**Background**

A regional education authority is tendering for a small tracked robot with a gripping arm and a moving camera, to teach robot programming (ROS) in schools and colleges. Pupils drive it indoors, on classroom floors and over door sills, and lift it by whatever part comes to hand. School technicians do the repairs. It is a middle-priced product.

**Goals**

- Drive at 0.4 m/s on level floor, turn on the spot, cross a 10 mm sill and climb a 10° ramp.
- Pick up objects of up to 0.2 kg and 50 mm width from the floor, and hold them out 150 mm ahead of the tracks.
- Turn the camera 80° to either side, 30° down and 60° up.
- Run a lesson of 2 hours on one charge.
- Cut every drive with one switch.
- Let a technician replace a wheel, a damaged track, an arm drive or the battery with hand tools.

**Constraints**

- 2,000 robots a year.
- Parked, it fits a storage bay 400 mm long, 250 mm wide and 300 mm high.
- Mass at most 2.5 kg.
- It carries the computer that the course software is written for: a Jetson Nano B01, board 100 × 79 mm, M2.5 holes at 86 × 58 mm, 5 V, 10 W. Its sockets must stay within reach.
- It charges from the schools' 12.6 V chargers, which have a 4.0 × 1.7 mm plug and give up to 2 A.
- Dry rooms, 10 to 35 °C, with dust and grit from floors.
- The maker is a sheet-metal shop with some machining. It assembles by hand and can pay for small moulds only.

# The design

**1. What the lesson demands of the drives**

I size for a 2.2 kg robot with 0.2 kg in its gripper, 24 N in all.

- Ramp: 24 N × sin 10° = 4.2 N, or 2 N a track.
- Turning on the spot, with 122 mm of track on the floor, tracks 185 mm apart and friction of 0.5: 0.5 × 24 × 122 / 4 / 185 = 2 N a track.
- Arm: the load hangs level, at full stretch.
- Handling: a pupil lifts all 24 N by one edge.

**2. Tracks of small links, not a rubber belt**

A belt loop 575 mm long needs a large mould, and one tear scraps it. I use 71 acetal links a side at 8.1 mm pitch, all from one small mould. Each hinges on a headed steel pin that can be pushed out, so a technician replaces one link.

The sprocket has 20 teeth and a pitch radius of 25.9 mm. The ramp needs 2 N × 0.0259 m = 0.05 N m and turning as much again. The gearmotor is rated at 0.3 N m and stalls at 0.8. At stall the track pulls 0.8 / 0.0259 = 31 N. The four eyes of a link are 12.8 mm wide together with 0.95 mm walls, so they see 31 / (2 × 0.95 × 12.8) = 1.3 MPa, where acetal yields at about 60.

At 205 rpm a track runs 205 / 60 × 162 mm = 0.55 m/s free.

**3. The hull's width comes from the motors**

Both sprockets share one axis, so that the two tracks are alike. Set fore and aft, the motors would need a further transmission. Tail to tail, each is 58 mm long in a hull 120 mm wide inside, which leaves 4 mm between them. With 39 mm tracks outside, the robot is 226.3 mm over the idler screws.

The hull is one bent sheet of 2 mm 5052-H32, which takes the 2 mm inside radius used on every 2 mm bend. Three lugs a side carry the road wheels rigidly. Springs would add six pivots for floors that are flat apart from sills. The lugs end 16 mm above the floor, so a 10 mm sill passes with 6 mm to spare.

**4. Wheels from flat discs**

A wheel is two blanked discs, three brass spacers and two flanged ball bearings. Two horns on each link run 0.3 mm inside the discs and keep the track on when the robot turns.

The idler's post slides 5 mm in a slot. That takes up about 9 mm of track, more than one link. It is tightened with a spanner from outside.

**5. An arm without a waist**

A turning base would add a servo at the nose, where weight tips the robot. The tracks already turn it, so the arm has only a shoulder, an elbow and a gripper.

With a thin object the load hangs 215 mm from the shoulder: 0.2 × 9.81 × 0.215 = 0.42 N m. The arm's own 270 g adds about 0.27, giving 0.7 N m. The servo is rated at 0.75 and stalls at 1.5. The gripper's smaller servo, at 0.6 N m stall, could not hold this. The elbow needs about 0.35 N m and gets the same servo as the shoulder, in the same bent holder.

Tipping is about the front end of the flat track. Arm and load give about 96 kg mm forward. The chassis, 1.9 kg about 85 mm behind that line, gives 160 back.

**6. Jaws that stay parallel**

Simple jaws 79 mm long would each swing 18° to take a 50 mm object. They would need friction of tan 18° = 0.32 just to stop it squirting out. I use two geared cranks, 31 mm long, with a follower link beside each, so the fingers stay nearly parallel. They open from 0 to 60 mm.

With the jaws nearly shut, the servo's rated 0.3 N m gives 0.3 / (2 × 0.031) = 4.8 N a jaw. Holding 0.2 kg then needs friction of 1.96 / (2 × 4.8) = 0.2, hence silicone sleeves on the tips.

**7. Boards, deck and camera**

The driver board and the computer stand on brass spacers at the computer's own 86 × 58 mm holes, with its sockets along the open left side. The deck above stands on four supports at its front and overhangs 71 mm to the rear. Lifting the robot by that edge bends the 2 mm 6061-T6 sheet to about 50 MPa, beside the main switch's hole, against a yield of 240. Lifted by a corner, the display's side may carry it all: 24 × 44 / (12.5 × 2² / 6) = 127 MPa.

The main switch is a toggle on the deck's right side, 130 mm behind the shoulder and 47 mm above the tracks. On the hull's walls a hand would reach for it between the tracks or under the arm.

Two micro servos pan and tilt the camera. The tilting part is under 40 g, with its centre of mass within 25 mm of the axis: 0.01 N m against 0.06 rated.

**8. Supply and leads**

- The pack is 3S2P lithium-ion, 12.6 V full and 4.4 Ah, charged through a socket in the rear wall and its own resettable fuse. A plain 2 A fuse would hold only about 1.5 A at 50 °C, beside cells that are charged at up to 45 °C, so this one is specified to hold 2 A there.
- All three arm servos stalled on one lead would draw 4.9 A through a 3 A plug. So the shoulder has its own lead (2 A), and elbow and gripper share another (2.9 A).
- With everything stalled on a full pack the robot draws 9.8 A through a 10 A fuse, a thin margin. At 10 V the motors draw less but the converters more: 4.6 × 10 / 12.6 + 5.2 × 12.6 / 10 = 10.2 A, which is too much. Either the fuse, with the transistor and leads behind it, must be rated higher, or the controller must limit how many drives stall together.
- A transistor switches that current, and the 3 A toggle on the deck only turns the transistor on. If the toggle's lead comes off, the drives stop.
- The arm's leads are clipped inside the nose, leave over an edge strip and loop at each joint.

**Making it at 2,000 a year**

- *Hull, brackets, arm, deck and gripper links:* laser cut, and bent where needed. Some bends need relief notches at their ends. Small holes that are coated through are cut 0.2 mm wider.
- *Wheel and idler discs:* 40,000 a year, so blanked, then reamed for the bearings.
- *Links, sprocket halves and tip sleeves:* moulded. The sprocket is split so that neither half traps its mould.
- *Axles, posts and couplings:* turned from 6061-T6, with flats milled for a tool or for the drive.
- *Bought:* motors, servos, bearings, battery, main switch, computer, camera, spacers and screws.

**Assembly and service**

1. Fit edge strips, axles and idler posts to the hull.
2. Fit the arm bracket and upper arm. The idlers would later block the shoulder's horn screws.
3. Fit motors, couplings, sprockets and wheels. Retaining compound sets the bearings after the axle screws are tight, so they carry no preload.
4. Pin each track on the bench, wrap it round and close it with the last pin.
5. Hang the battery from below on three nuts, then fit the driver board and plug in its leads before the computer covers them. Add computer, deck and camera.
6. Fit the forearm, and plug in the battery last.

The sprocket screw has a dry nylon patch, because liquid threadlocker cracks ABS.

**Check against the brief**

| Target | Verdict |
|---|---|
| 0.4 m/s | To be tested near an empty pack; at 10 V the free speed is 0.46 m/s |
| Turn on the spot, 10° ramp | Torque met; grip to be tested, since the ramp needs friction of 0.18 and acetal on a polished floor may give little more |
| 10 mm sill | Clearance met, 16 mm under the lugs; the climb depends on the cleats' grip and is to be tested |
| 0.2 kg held out 150 mm | Reach met, 190 to 205 mm ahead; the shoulder needs 0.7 N m of a rated 0.75, without the weight of a clutch and a brake or spring at the elbow, so a long hold is to be tested with these fitted |
| 50 mm objects from the floor | Met, 60 mm opening; the tips reach the floor, since the forearm is 129 mm long with its jaws 50 mm apart and the elbow comes down to 46 mm |
| Camera 80° aside, 30° down, 60° up | Met: 90°, 37°, 73° |
| 2 hours | To be tested; 11.1 V × 4.4 Ah = 49 Wh allows 24 W, of which the computer takes 10 |
| One switch | Met: the toggle on the deck turns off the transistor that feeds every drive, and a hand reaches it clear of the arm and tracks; there is no separate stop button |
| Hand-tool repair | Met; for the shoulder, the idlers and tracks come off first or an offset driver is used |
| 400 × 250 × 300 mm | Met while the arm stays folded: about 330 × 226 × 267, antennas up; sagged out on the floor it makes the robot about 460 long, so it needs a catch for storage, which the model lacks |
| 2.5 kg | Met by estimate: aimed at 2.1, the pieces add up to about 2.2, which leaves 0.3 for the three clutches, the arm's brakes or springs and its catch, all still to be weighed |
| Computer | Met; the battery lead passes in front of its micro USB socket and is pushed aside to use it |
| Charger | Plug and voltage met; 2 A is all that the socket is rated for and all that the fuse is sure to hold at 50 °C, so a full-rate charge at 35 °C is to be tested |
| Lifted by any part | Met at the deck's edge; missed at the arm, where 24 N at 215 mm can put 5 N m on a shoulder servo that stalls at 1.5, and at the camera's lens, where 24 N at 38 mm can put 0.9 N m on a tilt servo that stalls at 0.18; not shown at the tracks, where the motor's maker must first say what side load its shaft bears at the track's middle, 27 mm beyond the boss; the rest of the camera head and the antennas are to be tested. None may ship until shoulder, elbow and tilt each have a clutch that carries the load, slips below the servo's stall and catches again at one angle only, or the controller would lose track of where the arm is. Their build, their room at the horns and their slip torques have to be worked out: between 0.7 and 1.5 N m at the shoulder, 0.35 and 1.5 at the elbow, 0.01 and 0.18 at the tilt. The model has none of these clutches |
| Dust, 10 to 35 °C | To be tested; the wheel bearings are shielded, the boards are open |
| 2,000 a year, small moulds | Moulds met, the largest piece is 55 mm across; the time to pin 142 links by hand is to be tested |
| Middle price | Not costed; parts, moulds and assembly hours have to be priced before release |

Weak spots still open: the arm has no brake and sags without power, load and all, so shoulder and elbow need a brake or a spring that carries them; and the controller must keep it clear of the hull and boards, with limits to be written and tried on the robot.

design.py (build123d, millimetres) builds the pieces and their assembly, and ends with product, the parts list, where each made piece names the folder of its shop programs. Its other words: bodies: what moves as one, the first standing still; joins: how the copies of a body hold; joints: a tree, each at 0 in the pose drawn; loops: pins that close a linkage; couples: gears, screws, belts and cables; cables: drawn only; order: each copy with the way it comes from, and how far; show: about six seconds of the product at work; in_place: wound, tied or threaded where it sits; carries: the load of its use; yearly: how many are made in a year; spec: the ratings, loads, sizes and flows of such a product; drives: what moves each axis; tools: tool points with their payload. Part 1 of 4:

FILE: design.py
"""Tracked teaching robot with a three-servo arm and a pan-tilt camera. The nose points to -x, the robot's left is -y."""

import math
from functools import cache

from build123d import *


SHEET = 2  # hull, deck, discs and arm; every inside bend radius is one thickness
THIN = 1.5  # camera head
BEND = 2 * SHEET  # outside radius of a bend
RELIEF = 2
CLEAR = {1.6: 1.8, 2: 2.2, 2.5: 2.7, 3: 3.4, 4: 4.5}  # clearance holes
COAT, COATED = 0.1, {2: 2.4, 2.5: 2.9}  # room for powder on a face, and small clearance holes that are coated through
CORE = {1.6: 1.25, 2: 1.6, 2.5: 2.05, 3: 2.5, 4: 3.3}  # tap drills
CLINCH_HOLE, CLINCH_D, CLINCH_H, CLINCH_SHANK = 4.2, 6.3, 1.5, 0.9  # self-clinching nut M3
WAVE_WASHER = (3.2, 7, 0.5)  # DIN 137
WASHERS = {2: (2.2, 5, 0.3), 3: (3.2, 7, 0.5), 4: (4.3, 9, 0.8)}  # ISO 7089
SPRING_WASHERS = {2: (4.4, 0.5), 3: (5.9, 0.7)}  # captive under a screw's head
DRAFT = math.tan(math.radians(1.5))
SIDES = (-1, 1)  # left, right

# Hull
HULL_TOP, HULL_Y, HULL_LOW = 80.5, 62, 28
NOSE_X, NOSE_LEAN, NOSE_L = -57.5, 22.5, 42  # where the nose meets the top, its lean from upright, its length
TAIL_X, TAIL_H = 136, 40  # rear wall
EAR = [(-70, HULL_LOW), (-86, 46), (-86, 58), (-58, 75)]  # front of the side wall, round the idler post
LUG_Z, LUG_ROOT, LUG_TIP = 16, 34, 19  # the three lugs that carry the road wheels
ROLLER_LUG, ROLLER_FOOT_Y, ROLLER_SCREWS = 18, 45, (9, 50)  # the upper roller's bracket
HATCH_X, HATCH = -19.5, (23.5, 32)
VENT_X, VENT_PITCH, VENT_Y, VENT = -41.5, 6, 46, (17, 2.4)
SPARE_HOLES = [(-48, 0), (13, -35), (13, 35)]
LEAD_HATCH_AT, LEAD_HATCH = (116, -38), (18, 22)  # passes the battery plug
MOTOR_HATCHES, MOTOR_HATCH = [(26, -50), (20, 50)], (19, 7)  # pass the motor plugs
HATCH_R, GROMMET_WALL, GROMMET_LIP = 2, 0.8, 1.5  # edge strip round those three hatches
CHARGE_AT, CHARGE_D = (-22, 68), 8  # y and z of the charging socket in the rear wall
NOSE_LEAD_Y, NOSE_STRIP, CLIP_DOWN, CLIP, CLIP_SLOT = 32, (20, 3), 30, (14, 12, 1), (8.6, 1.3)  # the arm's leads are clipped inside the nose and leave over an edge strip
TENSION = 5  # travel of the idler post in its slot; it takes up more than one link

# Running gear; a y is measured outward from the middle
ROAD_X, ROAD_PITCH, ROAD_Z, WHEEL_D = 20.5, 58, 21.5, 32
ROAD_XS = [ROAD_X + k * ROAD_PITCH for k in (-1, 0, 1)]
ROLLER, IDLER, SPROCKET = (47.5, 88.5), (-77.5, 53), (115.5, 52.5)
IDLER_D = 50
WHEEL_BOLTS, IDLER_BOLTS = 14.5, 24  # circles of the three screws
WHEEL_SPIN, IDLER_SPIN = 48, 58
DISC_Y, DISC_GAP = 86, 16
OUTER_DISC_Y = DISC_Y + SHEET + DISC_GAP
BORE, BEARING_D, BEARING_W, FLANGE_D, FLANGE_T, RACE_D = 4, 8, 3, 9.2, 0.6, 5.3  # ball bearing MF84ZZ
BEARING_Y0 = DISC_Y + SHEET + FLANGE_T - BEARING_W  # the outside faces of a wheel's two bearings
BEARING_FLOAT = 0.15  # the sleeve is this much shorter than the room between the flanges, so the pair is never preloaded
BEARING_Y1 = OUTER_DISC_Y - BEARING_FLOAT - FLANGE_T + BEARING_W
BEARING_SEAT = BEARING_D + 0.03  # slip fit; retaining compound sets the ring where the sleeve puts it
AXLE_D, AXLE_STEP, AXLE_L = 7, 0.8, BEARING_Y0 - HULL_Y
AXLE_HEX, AXLE_HEX_L = 6, 4  # a deep socket screws the axle on from outside
FOOT_HEX, FOOT_D, FOOT_T = 14, 15.6, 3  # the idler post's foot spans the slot and takes a spanner between wall and track
JOURNAL_D, JOURNAL_L = BORE - 0.01, BEARING_Y1 - BEARING_Y0 - 0.2
ROOT_THREAD, TIP_THREAD, POST_THREAD = 8, 7, 12  # depths of the tapped holes
SLEEVE_BORE, SLEEVE_D, SLEEVE_L = 4.1, 5.4, BEARING_Y1 - BEARING_Y0 - 2 * BEARING_W
IDLER_SPACER_L = 3.8
EDGE = 0.3  # lead-in on turned pieces
HEX = 4.7  # brass spacers, across flats

# Track; across a link, y counts outward from the track's middle
TRACK_Y, TRACK_W, PITCH, LINKS = 92.5, 39, 8.1, 71
KNUCKLE_R, KNUCKLE_GAP = 1.6, 0.3
PIN_D, PIN_L, PIN_SEAT, PIN_EYE = 1.1, 37.5, 1.15, 1.3  # the pin runs through both rows of teeth
PIN_HEAD, PIN_SINK, PIN_KNURL = (1.5, 0.5), (1.6, 1), (1.2, 2)  # the head stops it in its counterbore; only the knurl under the head grips
PIN_Y = TRACK_W / 2 - PIN_SINK[1]
EYE_X = PITCH - (PIN_EYE - PIN_D) / 2  # the pin bears on the eye's far wall, so a taut track has the sprocket's pitch
CLEAT_H, CLEAT_ROOT, CLEAT_TOP, CLEAT_NOTCHES = 3.5, 2.7, 2.1, (-10, -1, 8)
CLEAT_END, CLEAT_ARCH, CLEAT_BEVEL = 17.5, 4, 1.8  # where its outer end has arched down onto the stub, and over what length; the slope of its inner end
TOOTH_LANES, TOOTH_WINDOW, WEB_END = (-13.9, 16.1), 3.6, 14.5  # the inner teeth run in a window, the outer ones between the bare stubs beyond the web
EYES = [(-18, -16), (-7, -3.8), (1.6, 6.2), (10, 13)]  # knuckles that turn on the next pin
GUIDE, HORN_H, GUIDE_PLAY = (3.6, 2), 5.5, 0.3  # the two guide horns run this close inside the wheels' discs, and so keep the windows over the teeth
HORN_LANES = (DISC_Y + SHEET + GUIDE_PLAY + GUIDE[1] / 2 - TRACK_Y, OUTER_DISC_Y - GUIDE_PLAY - GUIDE[1] / 2 - TRACK_Y)
RIB_T, RIB_H, CROSSBAR_X, CROSSBAR_H = 0.9, 2.7, 5.5, 1.3
REAR_DROOP, ROAD_LEAD, ROAD_PLAY = -30, 3, 0.1  # slope of the slack behind the last road wheel; how far the track lies flat past the end wheels; room for its links to tip
FIRST_PIN = -18.5  # where a track's first pin lies on the sprocket
LINK_FLEX, SEAT_FLEX = (-45, 15), (-25, 40)  # how far a free link swings toward its horns and away from them: on its neighbour, and between the teeth
CLOSING_PIN = 48  # in the upper run

# Sprocket and its drive
TEETH, TOOTH_T, TOOTH_W, TIP_R, FLANK, ROOT_FILLET = 20, 2.4, 2.4, 27.3, 22, 0.8  # the width is taken on the pitch circle
TOOTH_TAPER = (1.5, 0.3)  # length and depth on each side; the tips find their lanes when the track is pushed aside
PITCH_R = PITCH / 2 / math.sin(math.pi / TEETH)
ROOT_R, FLANK_PLAY = PITCH_R - KNUCKLE_R - 0.1, 0.05
RING_Y0, RING_Y1 = (TRACK_Y + lane - TOOTH_T / 2 for lane in TOOTH_LANES)
SPROCKET_WALL, RIM_R, RIM_Y, RIVET_R = 2, 18.5, 104, 22
HUB_R, HUB_FACE_Y, HUB_SKIRT_Y, BOSS_R, RECESS_D = 11, 104.7, 97, 7.2, 10.5
SPOKES, SPOKE_T = 10, 1.8
SHOULDER_Y, SPLIT_Y, FLOOR_Y = 83.5, 89, 93  # the coupling's shoulder, the halves' joint, the end of the square socket
SQUARE, SQUARE_CORNERS, SQUARE_PLAY, SQUARE_R = 7, 8.8, 0.1, 1  # across flats and turned corners; the socket's play and corner radius
SPIGOT_D, SPIGOT_PLAY = 6, 0.2  # reaches through the hub's floor, so that the screw tightens on metal
COUPLING_D, COUPLING_Y, COUPLING_BORE_L, SET_SCREW_Y, SET_SCREW_L = 15, 67, 15.5, 73.5, 5
SQUARE_END, COUPLING_L = FLOOR_Y - 0.3 - COUPLING_Y, FLOOR_Y + SPROCKET_WALL - COUPLING_Y
MOTOR_D, GEARBOX_L, CAN_D, CAN_L, ENCODER_L = 37, 22, 33, 25, 11  # 37 mm gearmotor
MOTOR_OFFSET, MOTOR_BOLTS, MOTOR_CLOCK = 7, 31, 60
MOTOR_BOSS_D, MOTOR_BOSS_H, SHAFT_D, SHAFT_FLAT, SHAFT_L, FLAT_L = 12, 6, 6, 5.5, 21, 12

# Battery of six 18650 cells and its tray
PACK, PACK_X, PACK_Z, PAD = (56, 68, 38), 42, 38.3, (36, 40, 3)
TRAY_W, TRAY_PLAY, TRAY_FLANGE, TRAY_LIP = 48, 0.3, 11, (40, 12)
TRAY_SCREWS = [(PACK_X - 38.5, 0), (PACK_X + 38.5, -15), (PACK_X + 38.5, 15)]

# Board stack and deck
PCB = 1.6
STACK_HOLES = [(x, y) for x in (0, 86) for y in (-29, 29)]  # Jetson Nano carrier pattern
LOW_SPACER, MID_SPACER, TOP_SPACER, PILLAR_L, PILLAR_SHIM = 10, 20, 42, 75, 0.2
PILLARS = [(-15, -32), (-15, 32)]
DRIVER_Z = HULL_TOP + LOW_SPACER
COMPUTER_Z = DRIVER_Z + PCB + MID_SPACER
DECK_Z = COMPUTER_Z + PCB + TOP_SPACER
DECK_TOP = DECK_Z + SHEET
DRIVER_AT, DRIVER, DRIVER_R = (48.5, 0), (109, 108), 1
CARRIER_AT, CARRIER = (46, -6.5), (100, 79)
PORTS_Y = CARRIER_AT[1] - CARRIER[1] / 2 - 0.5
JACK_X, VIDEO_X, USB_XS, USB_ZS, NETWORK_X, MICRO_USB_X = 2.5, 20, (39, 56.5), (3.6, 12), 74, 88
MODULE_AT, MODULE, MODULE_Z, MODULE_TOP, SINK = (43, 8.5), (69.6, 45), 7.6, 8.8, (58.7, 39)
MODULE_SCREWS = [(MODULE_AT[0] + k * 31.5, MODULE_AT[1] + 18) for k in SIDES]
HEADER_X, DRIVER_HEADER_X, HEADER_Y, RIBBON_W = 81, 94.5, 2.5, 50.8  # 2 x 20 pins at 2.54
RIBBON_T, RIBBON_PLUG, RIBBON_SLOT_Z = 0.9, (6, 55, 10), 8
T_PLUG_AT, T_BLADES, T_HOLE, TOROID_AT, TOROID_PITCH = (92, -50.6), (-3.3, 3.3), 4.4, (66, -36), 7.62
DISPLAY_HEADER_AT = (98.5, -36)  # on the driver board, behind the computer's rear edge
SWITCH_HEADER_AT = (36, 44)  # on the driver board, beside the computer
XH_PITCH, XH_W, XH_H, XH_FLOOR, XH_PLUG_H = 2.5, 5.8, 7, 1.8, 7.5  # JST XH
MOTOR_SOCKETS, BUS_SOCKETS, SERVO_HEADERS = [(36, -45), (20, 50)], [(-1.5, -48.5), (-1.5, -37.5)], [(-3.5, 36.5), (0.5, 36.5)]
DECK_AT, DECK, DECK_R = (25, 0), (92, 93), 8
DECK_WINDOW_AT, DECK_WINDOW = (43.5, 0), (33, 52)
PAN_LEAD_NOTCH = (4.2, 1.5)  # lets the pan servo's lead through with its case
ANTENNAS = [(63, -39.5), (63, 39.5)]
SMA_D, SMA_HOLE, SMA_NUT_H, ANTENNA_L = 6.35, 6.6, 3, 106  # 1/4-36 socket
DISPLAY_AT, DISPLAY_PITCH, DISPLAY_WINDOW, DISPLAY_SPACER = (32, -35), (40, 11), (28, 8), 6
SWITCH_AT, SWITCH, SWITCH_D, SWITCH_HOLE, SWITCH_TAGS = (34, 35), (13, 8, 10), 6, 6.4, (4.7, 4)  # main switch: its body, its bush, and the pitch and length of its solder tags

# Arm. Each link's x runs along it from its axis, its y to the robot's left, its z toward the holder's back.
SHOULDER, UPPER_L, UPPER_LEAN, FOREARM_DIP = (-97.5, 46), 83, 12.5, 35.5
BUS_X, BUS_W, BUS_Y = (-11.5, 32.5), 23, 13  # bus servo case
BUS_SCREW_XS, BUS_SCREW_Z, BUS_SOCKET_X, BUS_SOCKET_ZS = (-9.2, 30), 8.7, 14, (-4.2, 4.2)
HORN_D, HORN_T, HORN_Y, HORN_BOLTS, HORN_EYE = 20, 3, 18.5, 14, 6
HOLDER_BACK, HOLDER_EDGE, HOLDER_EAR_R, HOLDER_PLAY, HOLDER_TIP = 17.3, 9.3, 3.5, 0.5, -11
HOLDER_X = (BUS_X[0] - HOLDER_PLAY - SHEET, BUS_X[1] + CLINCH_H + 0.4 + SHEET)  # the far end stands off the case for its nuts
HOLDER_Y = BUS_Y + 0.1 + SHEET  # play for the bends; the screws draw the ears in
END_HOLES = [(y, z) for z in (5, -5) for y in (-7, 7)]
STAR_X, STAR, STAR_HOLES = 10.5, (27, 13, 2.6), (14.5, 10.5)
LINK_W, LINK_SLOT, LINK_SLOTS_X, LINK_RIB = 21, (29, 4.8), 59, 4
BRACKET_FROM, BRACKET_H, BRACKET_HOLES = 10.5, 30.5, (22, 14)  # down the nose
CHEEK_R, CHEEK_Y = LINK_W / 2, HORN_Y + COAT + SHEET

# Gripper, in the forearm's coordinates
PLATE_Z, PLATE_X0 = -2.5, HOLDER_X[1] + BEND + 0.1  # its top and its rear edge
WRIST_W, WRIST_FOOT_W, WRIST_TOP, WRIST_LOW, WRIST_TOE = 30, 18, 9.5, -9, 50
WRIST_SCREWS = [(45, side * 4.2) for side in SIDES]
TONGUE_W = (15, 27)  # the plate tapers behind the servo, from the second width to the first
GRIP_X, GEAR_MODULE, GEAR_TEETH, PRESSURE_ANGLE, BACKLASH = 61.5, 2, 12, 25, 0.25  # teeth
CRANK_Y = GEAR_MODULE * GEAR_TEETH / 2
FOLLOWER_X, FOLLOWER_Y, CRANK_L, CRANK_OPEN = 80, 5, 31, 37
FOLLOWER_L = CRANK_L - 0.15  # toes the jaws in by as much as the pivots' play lets them splay
CRANK_W, FOLLOWER_W, FOLLOWER_END, PIVOT_HOLE, PIVOT_PLAY = 8, 4, 7, 3.2, 0.1
PIVOT_BORE = 3.05  # reamed, where a link turns on an M3 pivot
CRANK_RELIEF, CRANK_RELIEF_R = 1.5, 6  # clears the follower's eye when the jaws shut
CRANK_SHUT, CRANK_WIDEST = -2, 88
KNEE = (FOLLOWER_X - GRIP_X, FOLLOWER_Y - CRANK_Y)  # the follower's pin on a finger
PIVOT_SPACER = 4  # locks a pivot to the plate and sets its play
CRANK_Z = PLATE_Z - SHEET - PIVOT_SPACER - PIVOT_PLAY - SHEET  # underside of cranks and followers
FINGER_T, FINGER_L, JAW_L, JAW_W, JAW_Y = 3, 48, 20, 7, -8.7
FINGER_Z = CRANK_Z - PIVOT_PLAY - 2 * FINGER_T
TIP_L, TIP_WALL, TIP_BEAD = 16, 0.9, 3  # a bead inside the sleeve sits in one of the jaw's notches
GRIP_SERVO, GRIP_SERVO_AXIS, GRIP_EARS, GRIP_EAR_T = (20, 40, 37.5), 10, (10, 48), 2.5  # standard servo case
GRIP_SPACER, GRIP_SERVO_Z, GRIP_HORN_D, GRIP_HORN_BOLTS = 10, 0.5, 17, 12
GRIP_SERVO_Y = -CRANK_Y + GRIP_SERVO[1] / 2 - GRIP_SERVO_AXIS
GRIP_CASE_SCREWS, GRIP_CAP = (GRIP_SERVO[0] - 5, GRIP_SERVO[1] - 5), 1.5  # their pitch; depth of their pockets and of the cap's bevel
GRIP_POSTS = [(GRIP_X + i * GRIP_EARS[0] / 2, GRIP_SERVO_Y + k * GRIP_EARS[1] / 2) for k in SIDES for i in SIDES]

# Camera head. A micro servo stands on the underside of its ears, with its long end at -x.
MICRO, MICRO_AXIS, MICRO_UP, MICRO_DOWN = (22.8, 12.2), 6.1, 6.8, 15.9
MICRO_MID = MICRO_AXIS - MICRO[0] / 2
MICRO_EARS, MICRO_EAR_T, MICRO_HOLES = 32.3, 2.5, (MICRO_MID - 13.9, MICRO_MID + 13.9)
COLLAR_D, COLLAR_TOP, GEAR_COVER_D, GEAR_COVER_X = 11.6, 10.8, 5.6, -6.6
SPLINE_D, SPLINE_TEETH, SPLINE_TOP = 4.8, 21, 13.8
ARM_SEAT, ARM_T, ARM_L, ARM_HOLES, ARM_HUB_D = 13.7, 1.5, 22, 15, 7  # the white horn
YOKE_Z, YOKE_X, YOKE_Y, YOKE_R = DECK_TOP + ARM_SEAT - THIN, (-13, 11), 19, 12.5
TILT_AT, TILT_UP, TILT_SERVO_DIP, TILT_SPACER = (-17, 195), 8, 56, 6
TILT_EARS_Y = YOKE_Y - THIN - TILT_SPACER - MICRO_EAR_T
HOOD_Y, HOOD_TOP, HOOD_REAR, HOOD_FACET = TILT_EARS_Y + ARM_SEAT, 21.8, 18.5, 5.5
FACE_X, FACE_W, FACE_LOW, FACE_BROW = -19.5, 34, -20, 6
HOOD_CHEEK = [(19, 9.5), (12, 6), (-4, -14), (-11.5, -14), (-11, -3), (4, 14.5)]
CAMERA_Z, CAMERA_BOARD, CAMERA_HOLES, CAMERA_GAP, CAMERA_PCB, LENS_X = -2.5, 32, 28, 1, 1.2, -38.5
LENS_HOLE, LENS_SLOT = 19.5, (24, 5)
BUSH_D, BUSH_FLANGE_D, BUSH_FLANGE_T = 5, 10, 1
BUSH_L = HOOD_Y - YOKE_Y + 0.5

UP, DOWN, PORT = (Align.CENTER, Align.CENTER, Align.MIN), (Align.CENTER, Align.CENTER, Align.MAX), (Align.CENTER, Align.MIN, Align.MIN)
X, Y, Z = Vector(1, 0, 0), Vector(0, 1, 0), Vector(0, 0, 1)


# ---------------------------------------------------------------- geometry

def polar(r, angle, centre=(0, 0)):
    return centre[0] + r * math.cos(math.radians(angle)), centre[1] + r * math.sin(math.radians(angle))


def grid(centre, pitch):
    return [(centre[0] + i * pitch[0] / 2, centre[1] + k * pitch[1] / 2) for i in SIDES for k in SIDES]


def heading(start, end):
    return math.degrees(math.atan2(end[1] - start[1], end[0] - start[0]))


def tangent(point, centre, r, hand):
    """Where a line from the point touches the circle; hand 1 or -1 picks the side."""
    dx, dy = point[0] - centre[0], point[1] - centre[1]
    return polar(r, math.degrees(math.atan2(dy, dx) + hand * math.acos(r / math.hypot(dx, dy))), centre)


def outline(points, plane=Plane.XY):
    """The face inside the points; a third number rounds that corner."""
    area = sum(a[0] * b[1] - b[0] * a[1] for a, b in zip(points, [*points[1:], points[0]]))
    with BuildSketch() as sketch:
        Polygon(*[p[:2] for p in points[::1 if area > 0 else -1]], align=None)
        for x, y, radius in (p for p in points if len(p) == 3):
            fillet(sketch.vertices().sort_by_distance((x, y, 0))[0], radius)
    return plane * sketch.sketch.face()


def across(y):
    """The plane of x and z at that y."""
    return Plane.XZ.offset(-y)


def fold(origin, onward, inward, span, thickness=SHEET, angle=90):
    """Adds a bend that starts at origin on the sheet's outside face, and gives the plane of the flange: x onward, z into the metal."""
    edge = Plane(origin, x_dir=onward, z_dir=inward)
    corners = [(0, span[0], 0), (0, span[1], 0), (0, span[1], thickness), (0, span[0], thickness)]
    pivot = Axis(edge.from_local_coords((0, 0, 2 * thickness)), -edge.y_dir)
    revolve(Face(Wire.make_polygon([edge.from_local_coords(c) for c in corners])), pivot, angle)
    turned = edge.z_dir.rotate(Axis((0, 0, 0), pivot.direction), angle)
    return Plane(pivot.position - turned * 2 * thickness, x_dir=turned.cross(pivot.direction), z_dir=turned)


def setback(angle, thickness=SHEET):
    """From the sharp outside corner of a bend to where its radius begins."""
    return 2 * thickness * math.tan(math.radians(angle / 2))


def on_nose(down, out=0):
    """x and z of a place so far down the nose, and so far in front of it."""
    return polar(out, 180 - NOSE_LEAN, polar(down, 270 - NOSE_LEAN, (NOSE_X, HULL_TOP)))


def track_line(start, sag):
    """The line of the pins, as points close together, from that angle on the sprocket down under the road wheels and round over the idler."""
    road, idler = (math.hypot(d / 2 + KNUCKLE_R, PITCH / 2) for d in (WHEEL_D, IDLER_D))
    flat = WHEEL_D / 2 + KNUCKLE_R + ROAD_PLAY
    wheels = [(SPROCKET, PITCH_R, REAR_DROOP), ((ROAD_XS[2] + ROAD_LEAD, ROAD_Z), flat, 0), ((ROAD_XS[0] - ROAD_LEAD, ROAD_Z), flat, 0), (IDLER, idler, sag), (ROLLER, road, 0)]
    arc = lambda centre, r, a0, a1: [polar(r, a0 - (a0 - a1) % 360 * k / 90, centre) for k in range(90)]
    points, arrive = [], start
    for (a, ra, droop), (b, rb, _) in zip(wheels, wheels[1:] + wheels[:1]):
        normal = heading(a, b) + math.degrees(math.acos((ra - rb) / math.dist(a, b)))
        points += arc(a, ra, arrive, normal - droop)
        ends = polar(ra, normal - droop, a), polar(rb, normal + droop, b)
        depth = math.dist(*ends) * math.tan(math.radians(droop))
        for t in (k / 60 for k in range(60)):
            points.append(polar(-depth * t * (1 - t), normal, [s + t * (e - s) for s, e in zip(*ends)]))
        arrive = normal + droop
    return points + arc(SPROCKET, PITCH_R, arrive, start)


def stepped_off(line):
    """One pin more than there are links, each a pitch from the last along the line."""
    pins = [line[0]]
    for a, b in zip(line * 2, line[1:] + line):
        if len(pins) <= LINKS and math.dist(pins[-1], b) >= PITCH:
            length = math.dist(a, b)
            way = [(e - s) / length for s, e in zip(a, b)]
            along = sum(w * (p - s) for w, p, s in zip(way, pins[-1], a))
            along += math.sqrt(along ** 2 + PITCH ** 2 - math.dist(a, pins[-1]) ** 2)
            pins.append((a[0] + along * way[0], a[1] + along * way[1]))
    return pins


@cache
def track_pins(turn):
    """With the sprocket turned so far; the upper run sags until the loop closes."""
    taut, slack = 0, 20
    for _ in range(24):
        sag = (taut + slack) / 2
        pins = stepped_off(track_line(FIRST_PIN + turn, sag))
        taut, slack = (sag, slack) if heading(SPROCKET, pins[-1]) < FIRST_PIN + turn else (taut, sag)
    return pins[:-1]


def track_links(side, turn=0):
    """Each link's own pin and the next one; the two tracks lie opposite ways round."""
    first, *others = track_pins(turn)
    pins = [first, *others[::side]]
    return list(zip(pins, pins[1:] + pins[:1]))


def track_bends(side, turn=0):
    """The angle of each link to the one before it; the first one's is to the sprocket."""
    headings = [turn, *[heading(*link) for link in track_links(side, turn)]]
    return [(b - a + 180) % 360 - 180 for a, b in zip(headings, headings[1:])]


# ---------------------------------------------------------------- hull

MOTOR_MIDDLE = polar(-MOTOR_OFFSET, MOTOR_CLOCK, SPROCKET)
MOTOR_SCREWS = [polar(MOTOR_BOLTS / 2, MOTOR_CLOCK + 60 * k, MOTOR_MIDDLE) for k in (1, 2, 3, 5)]
BRACKET_MIDDLE = BRACKET_FROM + BRACKET_H / 2


def make_hull():
    nose_bend = 90 - NOSE_LEAN
    front, rear, edge, shoulder = NOSE_X + setback(nose_bend), TAIL_X - BEND, HULL_Y - BEND, HULL_TOP - BEND
    end_w, run = edge - RELIEF, (front + RELIEF, rear - RELIEF)
    lugs = [p for x in ROAD_XS[::-1] for p in ((x + LUG_ROOT / 2, HULL_LOW), (x + LUG_TIP / 2, LUG_Z, 2), (x - LUG_TIP / 2, LUG_Z, 2), (x - LUG_ROOT / 2, HULL_LOW))]
    with BuildPart() as hull:
        with BuildSketch(Plane.XY.offset(HULL_TOP)):
            with Locations(((front + rear) / 2, 0)):
                Rectangle(rear - front, 2 * end_w)
                Rectangle(rear - front - 2 * RELIEF, 2 * edge)
            with Locations(*MOTOR_HATCHES):
                RectangleRounded(*MOTOR_HATCH, HATCH_R, mode=Mode.SUBTRACT)
            with Locations(*TRAY_SCREWS):  # tapped, so that the screws stay as studs when the tray is off
                Circle(3 / 2, mode=Mode.SUBTRACT)
            with Locations((HATCH_X, 0)):
                RectangleRounded(*HATCH, 1.5, mode=Mode.SUBTRACT)
            with Locations(LEAD_HATCH_AT):
                RectangleRounded(*LEAD_HATCH, HATCH_R, mode=Mode.SUBTRACT)
            with Locations((VENT_X, 0)), GridLocations(VENT_PITCH, 2 * VENT_Y, 3, 2):
                SlotOverall(*VENT, rotation=90, mode=Mode.SUBTRACT)
            with Locations(*PILLARS, *grid((ROLLER[0], 0), (ROLLER_SCREWS[0], 2 * ROLLER_SCREWS[1]))):
                Circle(CLEAR[3] / 2, mode=Mode.SUBTRACT)
            with Locations(*STACK_HOLES, *SPARE_HOLES):
                Circle(CLEAR[2.5] / 2, mode=Mode.SUBTRACT)
        extrude(amount=-SHEET)
        for side in SIDES:
            fold((0, side * edge, HULL_TOP), Y * side, -Z, [side * x for x in run])
            with BuildSketch(across(side * HULL_Y)):
                add(outline([(run[0], shoulder), (run[1], shoulder), (run[1], shoulder - RELIEF), (TAIL_X, shoulder - RELIEF, 2),
                             (TAIL_X, HULL_LOW, 6), *lugs, *[(*p, 4) for p in EAR], (run[0], EAR[-1][1])]))
                with Locations(*[(x, ROAD_Z) for x in ROAD_XS]):
                    Circle(CLEAR[4] / 2, mode=Mode.SUBTRACT)
                with Locations(IDLER):
                    SlotCenterToCenter(TENSION, CLEAR[4], mode=Mode.SUBTRACT)
                with Locations((SPROCKET[0], HULL_LOW)):  # the gearmotor's boss slides up this slot
                    SlotCenterToCenter(2 * (SPROCKET[1] - HULL_LOW), MOTOR_BOSS_D + 0.4, rotation=90, mode=Mode.SUBTRACT)
                with Locations(*MOTOR_SCREWS):
                    Circle(CLEAR[3] / 2, mode=Mode.SUBTRACT)
            extrude(amount=SHEET, dir=-Y * side)
        nose = fold((front, 0, HULL_TOP), -X, -Z, (-end_w, end_w), angle=nose_bend)
        tail = fold((rear, 0, HULL_TOP), X, -Z, (-end_w, end_w))
        wide = HULL_Y - SHEET - 0.5
        for plane, length in ((nose, NOSE_L - setback(nose_bend)), (tail, TAIL_H - BEND)):
            half = [(0, end_w), (RELIEF, end_w), (RELIEF + wide - end_w, wide), (length, wide, 3)]
            extrude(outline(half + [(p[0], -p[1], *p[2:]) for p in half[::-1]], plane), SHEET)
        with BuildSketch(nose):
            with Locations(*grid((BRACKET_MIDDLE - setback(nose_bend), 0), BRACKET_HOLES[::-1])):
                Circle(CLEAR[3] / 2)
        extrude(amount=SHEET, mode=Mode.SUBTRACT)
        with Locations(Plane((TAIL_X, *CHARGE_AT), z_dir=X)):
            Hole(CHARGE_D / 2 + 0.1, SHEET)
    return hull.part


def make_grommet(hatch):
    """Edge strip round a hatch; z = 0 is the hull's top"""
    grown = lambda by: RectangleRounded(hatch[0] + 2 * by, hatch[1] + 2 * by, HATCH_R + by, mode=Mode.PRIVATE)
    with BuildPart() as grommet:
        with BuildSketch(Plane.XY.offset(GROMMET_WALL)):
            add(grown(GROMMET_LIP) - grown(-GROMMET_WALL))
        extrude(amount=-SHEET - 2 * GROMMET_WALL)
        with BuildSketch():
            add(grown(2 * GROMMET_LIP) - grown(0))
        extrude(amount=-SHEET, mode=Mode.SUBTRACT)
    return grommet.part


def make_nose_strip():
    """Edge strip; the origin is the outside of the nose's lower edge, and z runs up the nose"""
    with BuildPart() as strip:
        with BuildSketch(Plane.XZ):
            with Locations((SHEET / 2, -GROMMET_WALL)):
                RectangleRounded(SHEET + 2 * GROMMET_WALL, NOSE_STRIP[1] + GROMMET_WALL, GROMMET_WALL / 2, align=(Align.CENTER, Align.MIN))
            Rectangle(SHEET, 2 * NOSE_STRIP[1], align=(Align.MIN, Align.MIN), mode=Mode.SUBTRACT)
        extrude(amount=NOSE_STRIP[0] / 2, both=True)
    return strip.part


def make_lead_clip():
    """Self-adhesive; it grips six wires side by side, which run along z"""
    width, length, wall = CLIP
    with BuildPart() as clip:
        Box(wall, width, length, align=(Align.MIN, Align.CENTER, Align.CENTER))
        with BuildSketch(), Locations((wall, 0)):
            Rectangle(CLIP_SLOT[1] + wall, CLIP_SLOT[0] + 2 * wall, align=(Align.MIN, Align.CENTER))
            Rectangle(*CLIP_SLOT[::-1], align=(Align.MIN, Align.CENTER), mode=Mode.SUBTRACT)
            with Locations((0, CLIP_SLOT[0] / 2)):  # the mouth
                Rectangle(CLIP_SLOT[1] / 2, wall, align=(Align.MIN, Align.MIN), mode=Mode.SUBTRACT)
        extrude(amount=length / 4, both=True)
    return clip.part


def make_charge_socket():
    """For a 4.0 x 1.7 DC plug; z = 0 lies on the inside of the wall"""
    with BuildPart() as socket:
        revolve(outline([(0, -12), (5, -12), (5, 0), (CHARGE_D / 2, 0), (CHARGE_D / 2, 4.5), (2.2, 4.5), (2.2, -5), (0.8, -5), (0.8, 3), (0, 3)], Plane.XZ), Axis.Z)
    return socket.part


def make_charge_nut():
    with BuildPart() as nut:
        with BuildSketch():
            RegularPolygon(5, 6, major_radius=False)
            Circle(CHARGE_D / 2, mode=Mode.SUBTRACT)
        extrude(amount=2)
    return nut.part


def make_roller_bracket():
    """An angle on the hull's top; the origin lies under the middle of the robot"""
    half, edge, up = ROLLER_LUG / 2, HULL_Y - BEND, ROLLER[1] - HULL_TOP - BEND
    with BuildPart() as bracket:
        with BuildSketch():
            add(outline([(-half, ROLLER_FOOT_Y, 2), (half, ROLLER_FOOT_Y, 2), (half, edge), (-half, edge)]))
            with Locations(*[(k * ROLLER_SCREWS[0] / 2, ROLLER_SCREWS[1]) for k in SIDES]):
                Circle(CLINCH_HOLE / 2, mode=Mode.SUBTRACT)
        extrude(amount=SHEET)
        with BuildSketch(fold((0, edge, 0), Y, Z, (-half, half))):
            add(outline([(0, -half), (up + 8, -half, 5), (up + 8, half, 5), (0, half)]))
            with Locations((up, 0)):
                Circle(CLEAR[4] / 2, mode=Mode.SUBTRACT)
        extrude(amount=SHEET)
    return bracket.part


def make_battery_tray():
    """A hat that hangs under the hull's top; z = 0 is its underside"""
    x, y = (PACK[k] / 2 + TRAY_PLAY - SHEET for k in (0, 1))
    top, span = HULL_TOP - PACK_Z, (-TRAY_W / 2, TRAY_W / 2)
    with BuildPart() as tray:
        with BuildSketch():
            Rectangle(2 * x, TRAY_W)
            Rectangle(TRAY_LIP[0], 2 * y)
        extrude(amount=SHEET)
        for side in SIDES:
            leg = fold((side * x, 0, 0), X * side, Z, span)
            with BuildSketch(leg):
                Rectangle(top - 2 * BEND, TRAY_W, align=(Align.MIN, Align.CENTER))
            extrude(amount=SHEET)
            flange = fold((side * (x + SHEET), 0, top - BEND), Z, X * side, span)
            extrude(outline([(0, span[0]), (TRAY_FLANGE, span[0], 2), (TRAY_FLANGE, span[1], 2), (0, span[1])], flange), SHEET)
            half = TRAY_LIP[0] / 2
            lip = fold((0, side * y, 0), Y * side, Z, (-half, half))
            extrude(outline([(0, -half), (TRAY_LIP[1] - BEND, -half, 3), (TRAY_LIP[1] - BEND, half, 3), (0, half)], lip), SHEET)
        with Locations(*[(px - PACK_X, py, top) for px, py in TRAY_SCREWS]):
            Hole(CLEAR[3] / 2, SHEET)
    return tray.part


def make_battery():
    with BuildPart() as pack:
        with BuildSketch(Plane.XZ):
            RectangleRounded(PACK[0], PACK[2], 9, align=(Align.CENTER, Align.MIN))
        extrude(amount=PACK[1] / 2, both=True)
        fillet([edge for face in pack.faces().filter_by(Axis.Y) for edge in face.edges()], 2.5)
    return pack.part


def make_battery_pad():
    """Foam that the hull's top squeezes onto the pack"""
    with BuildPart() as pad:
        Box(*PAD, align=UP)
    return pad.part


# ---------------------------------------------------------------- wheels, drive and track

def disc(diameter, bolts):
    """The bearing, an MF84ZZ, goes in from the top."""
    with BuildPart() as wheel:
        with BuildSketch():
            Circle(diameter / 2)
            with PolarLocations(bolts / 2, 3):
                Circle(PIVOT_HOLE / 2, mode=Mode.SUBTRACT)
        extrude(amount=SHEET)
        with Locations((0, 0, SHEET)):
            CounterSinkHole(BEARING_SEAT / 2, BEARING_D / 2 + EDGE, counter_sink_angle=90)
    return wheel.part


def make_wheel_disc():
    return disc(WHEEL_D, WHEEL_BOLTS)


def make_idler_disc():
    return disc(IDLER_D, IDLER_BOLTS)


def post_profile(length):
    """Radius and height of a 7 mm body whose step bears on a bearing's inner ring only."""
    r = AXLE_D / 2
    return [(r - EDGE, 0), (r, EDGE), (r, length - AXLE_STEP - EDGE), (r - EDGE, length - AXLE_STEP), (RACE_D / 2, length - AXLE_STEP), (RACE_D / 2, length)]


AXLE_PROFILE = post_profile(AXLE_L) + [(JOURNAL_D / 2, AXLE_L), (JOURNAL_D / 2, AXLE_L + JOURNAL_L - EDGE), (JOURNAL_D / 2 - EDGE, AXLE_L + JOURNAL_L)]
POST_PROFILE = [(FOOT_D / 2 - EDGE, 0), (FOOT_D / 2, EDGE), (FOOT_D / 2, FOOT_T - EDGE), (FOOT_D / 2 - EDGE, FOOT_T), (AXLE_D / 2 + EDGE, FOOT_T),
                (AXLE_D / 2, FOOT_T + EDGE), *post_profile(AXLE_L)[2:]]
SLEEVE_PROFILE = [(SLEEVE_D / 2 - 0.15, 0), (SLEEVE_D / 2, 0.15), (SLEEVE_D / 2, SLEEVE_L - 0.15), (SLEEVE_D / 2 - 0.15, SLEEVE_L)]
COUPLING_PROFILE = [(COUPLING_D / 2 - 0.5, 0), (COUPLING_D / 2, 0.5), (COUPLING_D / 2, SHOULDER_Y - COUPLING_Y), (SQUARE_CORNERS / 2, SHOULDER_Y - COUPLING_Y),
                    (SQUARE_CORNERS / 2, SQUARE_END - 0.8), (SQUARE_CORNERS / 2 - 0.8, SQUARE_END), (SPIGOT_D / 2, SQUARE_END), (SPIGOT_D / 2, COUPLING_L - 0.2), (SPIGOT_D / 2 - 0.2, COUPLING_L)]
BUSH_PROFILE = [(BUSH_FLANGE_D / 2 - 0.2, 0), (BUSH_FLANGE_D / 2, 0.2), (BUSH_FLANGE_D / 2, BUSH_FLANGE_T), (BUSH_D / 2, BUSH_FLANGE_T),
                (BUSH_D / 2, BUSH_FLANGE_T + BUSH_L - EDGE), (BUSH_D / 2 - EDGE, BUSH_FLANGE_T + BUSH_L)]


def section(profile, bore=0):
    """The face to revolve: radii and heights of the outside, closed along the bore."""
    return outline([(bore / 2, profile[0][1]), *profile, (bore / 2, profile[-1][1])], Plane.XZ)


def tapped(size, depth, z, way):
    """The section of a blind tapped hole that enters at z: thread, three pitches of core hole, drill point."""
    core, deep = CORE[size] / 2, depth + 3 * (size - CORE[size])
    return section([(r, z + way * h) for r, h in ((size / 2, 0), (size / 2, depth), (core, depth), (core, deep))] + [(0.01, z + way * (deep + 0.6 * core))])


def flats(count, width, z, height):
    """Mills a square or hexagon on a turned piece."""
    with BuildSketch(Plane.XY.offset(z)) as waste:
        Circle(2 * width)
        RegularPolygon(width / 2, count, major_radius=False, rotation=180 / count, mode=Mode.SUBTRACT)
    extrude(waste.sketch, height, mode=Mode.SUBTRACT)


AXLE_HEX_Z = AXLE_L - AXLE_STEP - AXLE_HEX_L


def make_axle():
    with BuildPart() as axle:
        revolve(section(AXLE_PROFILE), Axis.Z)
        flats(6, AXLE_HEX, AXLE_HEX_Z, AXLE_L)
        revolve(tapped(4, ROOT_THREAD, 0, 1), Axis.Z, mode=Mode.SUBTRACT)
        revolve(tapped(2, TIP_THREAD, AXLE_L + JOURNAL_L, -1), Axis.Z, mode=Mode.SUBTRACT)
    return axle.part


def make_idler_post():
    with BuildPart() as post:
        revolve(section(POST_PROFILE, CORE[4]), Axis.Z)
        flats(6, FOOT_HEX, 0, AXLE_L)
        Cylinder(4 / 2, ROOT_THREAD, align=UP, mode=Mode.SUBTRACT)
        with Locations((0, 0, AXLE_L)):
            Cylinder(4 / 2, POST_THREAD, align=DOWN, mode=Mode.SUBTRACT)
    return post.part


def make_bearing_sleeve():
    with BuildPart() as sleeve:
        revolve(section(SLEEVE_PROFILE, SLEEVE_BORE), Axis.Z)
    return sleeve.part


def make_idler_spacer():
    with BuildPart() as spacer:
        revolve(section(post_profile(IDLER_SPACER_L), SLEEVE_BORE), Axis.Z)
    return spacer.part


def make_bearing_inner_ring():
    with BuildPart() as ring:
        revolve(section([(RACE_D / 2, 0), (RACE_D / 2, BEARING_W)], BORE), Axis.Z)
    return ring.part


def make_bearing_outer_ring():
    """With its two shields; the flange is at the top."""
    r, shield, lip = BEARING_D / 2, RACE_D / 2 + 0.1, BEARING_D / 2 - 0.55
    with BuildPart() as ring:
        revolve(outline([(shield, 0.25), (lip, 0.25), (lip, 0), (r - 0.15, 0), (r, 0.15), (r, BEARING_W - FLANGE_T), (FLANGE_D / 2, BEARING_W - FLANGE_T),
                         (FLANGE_D / 2, BEARING_W), (lip, BEARING_W), (lip, BEARING_W - 0.25), (shield, BEARING_W - 0.25)], Plane.XZ), Axis.Z)
    return ring.part


def make_gearmotor():
    """The face lies on z = 0 and the shaft on the z axis; the gearbox's middle is toward -x."""
    tail = -GEARBOX_L - CAN_L
    with BuildPart() as motor:
        with Locations((-MOTOR_OFFSET, 0, 0)):
            Cylinder(MOTOR_D / 2, GEARBOX_L, align=DOWN)
            Cylinder(CAN_D / 2, -tail, align=DOWN)
            Cylinder(5, 2 - tail, align=DOWN)
            Cylinder(7, ENCODER_L - tail, align=DOWN)  # magnet ring
            with PolarLocations(MOTOR_BOLTS / 2, 6):
                Hole(3 / 2, 4)
        with Locations((-MOTOR_OFFSET, 0, tail - 2)):
            Cylinder(CAN_D / 2, PCB, align=DOWN)  # Hall sensor board
            with Locations((12, 0, 0)):
                Box(6, 14, 7, align=DOWN)  # six-way socket
        Cylinder(MOTOR_BOSS_D / 2, MOTOR_BOSS_H, align=UP)
        Cylinder(SHAFT_D / 2 + 0.03, 2 * MOTOR_BOSS_H, mode=Mode.SUBTRACT)
    return motor.part


def make_gearmotor_shaft():
    with BuildPart() as shaft:
        revolve(section([(SHAFT_D / 2, 0.1 - MOTOR_BOSS_H), (SHAFT_D / 2, SHAFT_L - 0.5), (SHAFT_D / 2 - 0.5, SHAFT_L)]), Axis.Z)
        with Locations((SHAFT_FLAT - SHAFT_D / 2, 0, SHAFT_L)):
            Box(SHAFT_D, SHAFT_D, FLAT_L, align=(Align.MIN, Align.CENTER, Align.MAX), mode=Mode.SUBTRACT)
    return shaft.part


def make_coupling():
    """Bore 6 H7 for the D shaft; the square keeps both tooth rings in phase"""
    with BuildPart() as coupling:
        revolve(section(COUPLING_PROFILE, 4), Axis.Z)
        revolve(section([(SHAFT_D / 2, 0), (SHAFT_D / 2, COUPLING_BORE_L), (2, COUPLING_BORE_L + 0.6)]), Axis.Z, mode=Mode.SUBTRACT)
        flats(4, SQUARE, SHOULDER_Y - COUPLING_Y, COUPLING_L)
        with Locations(Plane((0, 0, SET_SCREW_Y - COUPLING_Y), z_dir=X)):
            Cylinder(4 / 2, COUPLING_D, align=UP, mode=Mode.SUBTRACT)
    return coupling.part


def tooth_ring(z, bore_r):
    """Twenty stubby teeth with straight flanks and round tips; one lies on the x axis."""
    lean, foot = math.radians(FLANK), ROOT_R - 1
    apex = PITCH_R + TOOTH_W / 2 / math.tan(lean)
    half, tip = (apex - foot) * math.tan(lean), (apex - TIP_R) * math.sin(lean) / (1 - math.sin(lean))
    with BuildSketch(Plane.XY.offset(z)) as ring:
        Circle(ROOT_R)
        with PolarLocations(0, TEETH):
            add(outline([(foot, -half), (apex, 0, tip), (foot, half)]))
        fillet([v for v in ring.vertices() if math.hypot(v.X, v.Y) < ROOT_R + 0.01], ROOT_FILLET)
        Circle(bore_r, mode=Mode.SUBTRACT)
    length, depth = TOOTH_TAPER
    extrude(ring.sketch, TOOTH_T)
    revolve(section([(TIP_R - length, z), (TIP_R + length, z + 2 * depth), (TIP_R + length, z + TOOTH_T - 2 * depth), (TIP_R - length, z + TOOTH_T)]), Axis.Z, mode=Mode.INTERSECT)


def ring_marks(z):
    """The rivet heads between two fine grooves on a tooth ring's face."""
    with Locations((0, 0, z)), PolarLocations(RIVET_R, TEETH):
        Cone(0.7, 0.4, 0.4, align=UP)
    for r in (RIVET_R - 1.1, RIVET_R + 1.1):
        revolve(outline([(r - 0.2, z), (r, z - 0.2), (r + 0.2, z)], Plane.XZ), Axis.Z, mode=Mode.SUBTRACT)


def square_socket(z):
    """Takes the coupling's square; it widens from z downward, which leads the square in."""
    square = [(*polar((SQUARE + SQUARE_PLAY) / math.sqrt(2), 45 + 90 * k), SQUARE_R) for k in range(4)]
    extrude(outline(square, Plane.XY.offset(z)), -z, taper=-1, mode=Mode.SUBTRACT)


def make_inner_sprocket():
    """A toothed dish; z = 0 is its open side."""
    top, seat, wall = SPLIT_Y - RING_Y0, SHOULDER_Y - RING_Y0, SPROCKET_WALL
    with BuildPart() as half:
        tooth_ring(0, RIM_R + 1)
        with BuildSketch(Plane.XZ):
            with BuildLine():
                outside = RadiusArc((RIM_R + 2, TOOTH_T), (HUB_R - 2, top), -18)
                inside = RadiusArc((RIM_R - 0.3, TOOTH_T - 0.4), (HUB_R - 2.6, top - wall), -16)
                Polyline(outside @ 0, (RIM_R + 2, 0), (RIM_R, 0), inside @ 0)
                Polyline(outside @ 1, (0, top), (0, seat), (BOSS_R - 0.5, seat), (BOSS_R - 0.3, top - wall), inside @ 1)
            make_face()
        revolve(axis=Axis.Z)
        ring_marks(TOOTH_T)
        square_socket(top)
    return half.part


SPOKE_UNDERSIDE = [(r, y - SPLIT_Y) for r, y in ((HUB_R - 0.5, HUB_SKIRT_Y), (HUB_R + 1, HUB_SKIRT_Y), (RIM_R - 1, RIM_Y), (RIM_R + 0.5, RIM_Y))]

def make_outer_sprocket():
    """A toothed rim on ten dished spokes; z = 0 lies on the inner half."""
    ring, rim, face, skirt, floor = (y - SPLIT_Y for y in (RING_Y1, RIM_Y, HUB_FACE_Y, HUB_SKIRT_Y, FLOOR_Y))
    top, wall, recess = ring + TOOTH_T, SPROCKET_WALL, RECESS_D / 2
    with BuildPart() as half:
        tooth_ring(ring, RIM_R + 1)
        revolve(outline([(RIM_R - (top - rim) * DRAFT, rim), (RIM_R + wall - 0.2, rim), (RIM_R + wall, ring), (RIM_R + wall, top), (RIM_R, top)], Plane.XZ), Axis.Z)
        revolve(outline([(0, 0), (BOSS_R - (face - wall) * DRAFT, 0), (BOSS_R, face - wall), (HUB_R - wall, face - wall),
                         (HUB_R - wall + (face - skirt) * DRAFT, skirt), (HUB_R + (face - skirt) * DRAFT, skirt), (HUB_R, face, 0.5),
                         (recess, face), (recess - (face - floor) * DRAFT, floor + wall), (0, floor + wall)], Plane.XZ), Axis.Z)
        with BuildPart():  # spokes
            lean = (top - skirt) * DRAFT
            for k in range(SPOKES):
                plane = Plane.YZ.rotated((0, 0, k * 360 / SPOKES)).offset(HUB_R - 1)
                extrude(outline([(-SPOKE_T / 2, skirt - 1), (SPOKE_T / 2, skirt - 1), (SPOKE_T / 2 - lean, top), (lean - SPOKE_T / 2, top)], plane), RIM_R)
            revolve(outline([*SPOKE_UNDERSIDE, (RIM_R + 0.5, top - 0.3), (RIM_R - 2, top - 0.9), (RIM_R - 4.5, top - 2.3), (HUB_R - 0.5, face - 1.1)], Plane.XZ), Axis.Z, mode=Mode.INTERSECT)
        ring_marks(top)
        square_socket(floor)
        Cylinder((SPIGOT_D + SPIGOT_PLAY) / 2, top, align=UP, mode=Mode.SUBTRACT)
    return half.part


LANE_ENDS = [-TRACK_W / 2, *[y + k * KNUCKLE_GAP for eye in EYES for y, k in zip(eye, SIDES)], TRACK_W / 2]
SEATS = list(zip(LANE_ENDS[::2], LANE_ENDS[1::2]))  # knuckles that carry the link's own pin


def make_track_link():
    """Its own pin lies on the y axis, the next one at x = PITCH; the cleat points to +z."""
    r, clear, half = KNUCKLE_R, KNUCKLE_R + KNUCKLE_GAP, TRACK_W / 2
    web, eye = PITCH - clear, PITCH - r / 2
    with BuildPart() as link:
        with BuildSketch():  # two ribs close in from the cleat on each eye
            for edge, out in (pair for lane in EYES for pair in zip(lane, SIDES)):
                root, tip = edge + out * KNUCKLE_GAP, edge - out * RIB_T
                add(outline([(0, root), (1, root), (web, tip), (eye, tip), (eye, edge), (web, edge), (1, root + out * RIB_T), (0, root + out * RIB_T)]))
        extrude(amount=RIB_H)
        extrude(outline([(0, 0), (eye, 0), (eye, r - 0.4), (1, RIB_H), (0, RIB_H)], Plane.XZ), half, both=True, mode=Mode.INTERSECT)
        with BuildSketch():
            add(outline([(0, -half), (web, -half), (web, WEB_END), (0, WEB_END)]))
            for y0, y1 in EYES:
                add(outline([(web, y0), (eye, y0), (eye, y1), (web, y1)]))
        extrude(amount=-r)
        for y0, y1 in SEATS[2:4]:
            with Locations((CROSSBAR_X, (y0 + y1) / 2)):
                Box(RIB_T, y1 - y0 + 2 * RIB_T, CROSSBAR_H, align=UP)
        with BuildSketch():  # room for the eyes of the link before, and for the inner teeth
            for y0, y1 in EYES:
                with Locations((0, (y0 + y1) / 2)):
                    Rectangle(2 * clear, y1 - y0 + 2 * KNUCKLE_GAP)
            with Locations((0, TOOTH_LANES[0])):
                Rectangle(2 * PITCH, TOOTH_WINDOW)
        extrude(amount=CLEAT_H, both=True, mode=Mode.SUBTRACT)
        for x, lanes in ((0, SEATS), (PITCH, EYES)):
            for y0, y1 in lanes:
                with BuildSketch(across(y0)), Locations((x, 0)):
                    Circle(r)
                extrude(amount=y1 - y0, dir=Y)
        with BuildPart():  # the cleat, on a neck over each knuckle
            for y0, y1 in SEATS:
                extrude(outline([(-r, 0), (r, 0), (CLEAT_ROOT / 2, clear), (-CLEAT_ROOT / 2, clear)], across(y0)), y1 - y0, dir=Y)
            extrude(outline([(-CLEAT_ROOT / 2, clear), (CLEAT_ROOT / 2, clear), (CLEAT_TOP / 2, CLEAT_H), (-CLEAT_TOP / 2, CLEAT_H)], Plane.XZ), half, both=True)
            with BuildSketch(Plane.YZ):
                with BuildLine():
                    arch = TangentArc((CLEAT_END - CLEAT_ARCH, CLEAT_H), (CLEAT_END, r), tangent=(1, 0))
                    Polyline(arch @ 1, (CLEAT_END, 0), (-half, 0), (-half, clear), (CLEAT_BEVEL - half, CLEAT_H), arch @ 0)
                make_face()
                with Locations(*[(y, CLEAT_H) for y in CLEAT_NOTCHES]):
                    Trapezoid(2.2, 0.7, 55, rotation=180, align=(Align.CENTER, Align.MIN), mode=Mode.SUBTRACT)
            extrude(amount=clear, both=True, mode=Mode.INTERSECT)
        for lane in HORN_LANES:
            with BuildSketch(Plane.XY.offset(-r)), Locations((PITCH / 2, lane)):
                Rectangle(*GUIDE)
            extrude(amount=-HORN_H, taper=4)
            fillet(link.edges(Select.LAST).group_by(Axis.Z)[0].filter_by(Axis.Y), 1.3)
        with Locations(Plane.XZ):
            Cylinder(PIN_SEAT / 2, TRACK_W, mode=Mode.SUBTRACT)
            with Locations((EYE_X, 0)):
                Cylinder(PIN_EYE / 2, TRACK_W, mode=Mode.SUBTRACT)
        with Locations(across(PIN_Y)):
            Cylinder(PIN_SINK[0] / 2, PIN_SINK[1], align=DOWN, mode=Mode.SUBTRACT)
    return link.part


PIN_PROFILE = [(PIN_D / 2 - 0.3, -PIN_L), (PIN_D / 2, 0.8 - PIN_L), (PIN_D / 2, -PIN_KNURL[1] - 0.2), (PIN_KNURL[0] / 2, -PIN_KNURL[1]), (PIN_KNURL[0] / 2, 0),
               (PIN_HEAD[0] / 2, 0), (PIN_HEAD[0] / 2, PIN_HEAD[1] - 0.2), (PIN_HEAD[0] / 2 - 0.2, PIN_HEAD[1])]


def make_track_pin():
    """z = 0 is the head's underside."""
    with BuildPart() as pin:
        revolve(section(PIN_PROFILE), Axis.Z)
    return pin.part


# ---------------------------------------------------------------- board stack and deck

def make_driver_board():
    with BuildPart() as board:
        with BuildSketch():
            with Locations(DRIVER_AT):
                RectangleRounded(*DRIVER, DRIVER_R)
            with Locations(*STACK_HOLES):
                Circle(CLEAR[2.5] / 2, mode=Mode.SUBTRACT)
            with Locations(*[(T_PLUG_AT[0] + x, T_PLUG_AT[1]) for x in T_BLADES]):
                Circle(T_HOLE / 2, mode=Mode.SUBTRACT)
            with Locations(TOROID_AT), GridLocations(0, TOROID_PITCH, 1, 2):
                Circle(1.5 / 2, mode=Mode.SUBTRACT)
        extrude(amount=PCB)
    return board.part


def make_box_header():
    with BuildPart() as header:
        Box(8.8, RIBBON_W + 7.6, 9, align=UP)
        with Locations((0, 0, 2.5)):
            Box(6.2, RIBBON_W + 4.4, 9, align=UP, mode=Mode.SUBTRACT)
            Box(2.54, RIBBON_W - 2.54, 6, align=UP)  # the two rows of pins
    return header.part


def make_ribbon_plug():
    with BuildPart() as plug:
        Box(*RIBBON_PLUG, align=UP)
        Box(2.54, RIBBON_W - 2.54, 6, align=UP, mode=Mode.SUBTRACT)
        with Locations((0, 0, RIBBON_SLOT_Z)):
            Box(RIBBON_PLUG[0], RIBBON_W, RIBBON_T, mode=Mode.SUBTRACT)
    return plug.part


def make_ribbon():
    """From the slot of the computer's plug, at the origin, over its top and round into the driver board's."""
    half, drop = RIBBON_PLUG[0] / 2, DRIVER_Z - COMPUTER_Z
    with BuildPart() as ribbon:
        with BuildLine(mode=Mode.PRIVATE) as course:
            start = Line((half, 0), (-half, 0))
            fold_up = JernArc(start @ 1, start % 1, 1, -90)
            rise = JernArc(fold_up @ 1, fold_up % 1, 8, -110)
            loop = JernArc(rise @ 1, rise % 1, 26, -70)
            turn_in = JernArc(loop @ 1, loop % 1, (loop @ 1).Y - drop, -90)
            Line(turn_in @ 1, (DRIVER_HEADER_X - HEADER_X - half, drop))
        with BuildSketch(Plane.YZ.offset(half)):
            Rectangle(RIBBON_W, RIBBON_T)
            with GridLocations(RIBBON_W / 40, RIBBON_T, 39, 2):  # grooves between the forty wires
                Rectangle(0.3, 0.3, rotation=45, mode=Mode.SUBTRACT)
        sweep(path=Plane.XZ * course.wire())
    return ribbon.part


def xh_length(ways):
    return XH_PITCH * (ways - 1) + 4.9


def xh_plug_body(ways, mode):
    """A plug's housing, with the two ribs that key it."""
    with Locations((0, 0, XH_FLOOR)):
        Box(xh_length(ways) - 1.6, XH_W - 1.6, XH_PLUG_H, align=UP, mode=mode)
        with Locations(*[(k * XH_PITCH * (ways - 1) / 2, -XH_W / 2, 1.5) for k in SIDES]):
            Box(1, 0.8, XH_PLUG_H - 1.5, align=PORT, mode=mode)


@cache
def make_xh_socket(ways):
    with BuildPart() as socket:
        Box(xh_length(ways), XH_W, XH_H, align=UP)
        xh_plug_body(ways, Mode.SUBTRACT)
    return socket.part


@cache
def make_xh_plug(ways):
    with BuildPart() as plug:
        xh_plug_body(ways, Mode.ADD)
    return plug.part


def servo_pins(mode):
    with GridLocations(0, 2.54, 1, 3):
        Box(0.64, 0.64, 8.5, align=UP, mode=mode)


def make_servo_header():
    with BuildPart() as header:
        Box(2.5, 7.6, 2.5, align=UP)
        servo_pins(Mode.ADD)
    return header.part


def make_servo_plug():
    with BuildPart() as plug:
        with Locations((0, 0, 2.5)):
            Box(2.6, 7.8, 9, align=UP)
        chamfer(plug.edges().filter_by(Axis.Z).group_by(Axis.X)[0], 0.5)
        servo_pins(Mode.SUBTRACT)
    return plug.part


def t_blades(mode):
    """Plus and minus of a standard T (Deans) plug: the bar of the T, then its stem."""
    for x, size in zip(T_BLADES, ((1.5, 4), (4, 1.5))):
        with Locations((x, 0, 0)):
            Box(*size, 7.5, align=UP, mode=mode)


def make_t_connector():
    """z = 0 is the face that the battery's plug meets."""
    with BuildPart() as connector:
        Box(13.5, 8, 6.5, align=DOWN)
        t_blades(Mode.ADD)
        with Locations((0, 0, -6.5 - 2 * PCB)):
            t_blades(Mode.ADD)
    return connector.part


def make_battery_plug():
    with BuildPart() as plug:
        Box(13.5, 8, 10, align=UP)
        t_blades(Mode.SUBTRACT)
    return plug.part


def make_toroid():
    """The 5 V converter's choke, standing on its rim."""
    with BuildPart() as choke:
        with BuildSketch(Plane.XZ):
            with Locations((0, 8.7)):
                Circle(7.2)
                with PolarLocations(7.2, 28):
                    Circle(0.6)
                Circle(3, mode=Mode.SUBTRACT)
        extrude(amount=3.8, both=True)
        Box(5, 7.6, 1.8, align=UP)
        with GridLocations(0, TOROID_PITCH, 1, 2):
            Cylinder(0.6, 5)
    return choke.part


def make_computer_carrier():
    with BuildPart() as carrier:
        with BuildSketch():
            with Locations(CARRIER_AT):
                RectangleRounded(*CARRIER, 1)
            with Locations(*STACK_HOLES):
                Circle(CLEAR[2.5] / 2, mode=Mode.SUBTRACT)
        extrude(amount=PCB)
    return carrier.part


def usb_tongue_body(mode):
    """From a USB A socket's mouth inward."""
    with Locations((0, 0.6, 0.2)):
        Box(11, 13, 1.8, align=PORT, mode=mode)
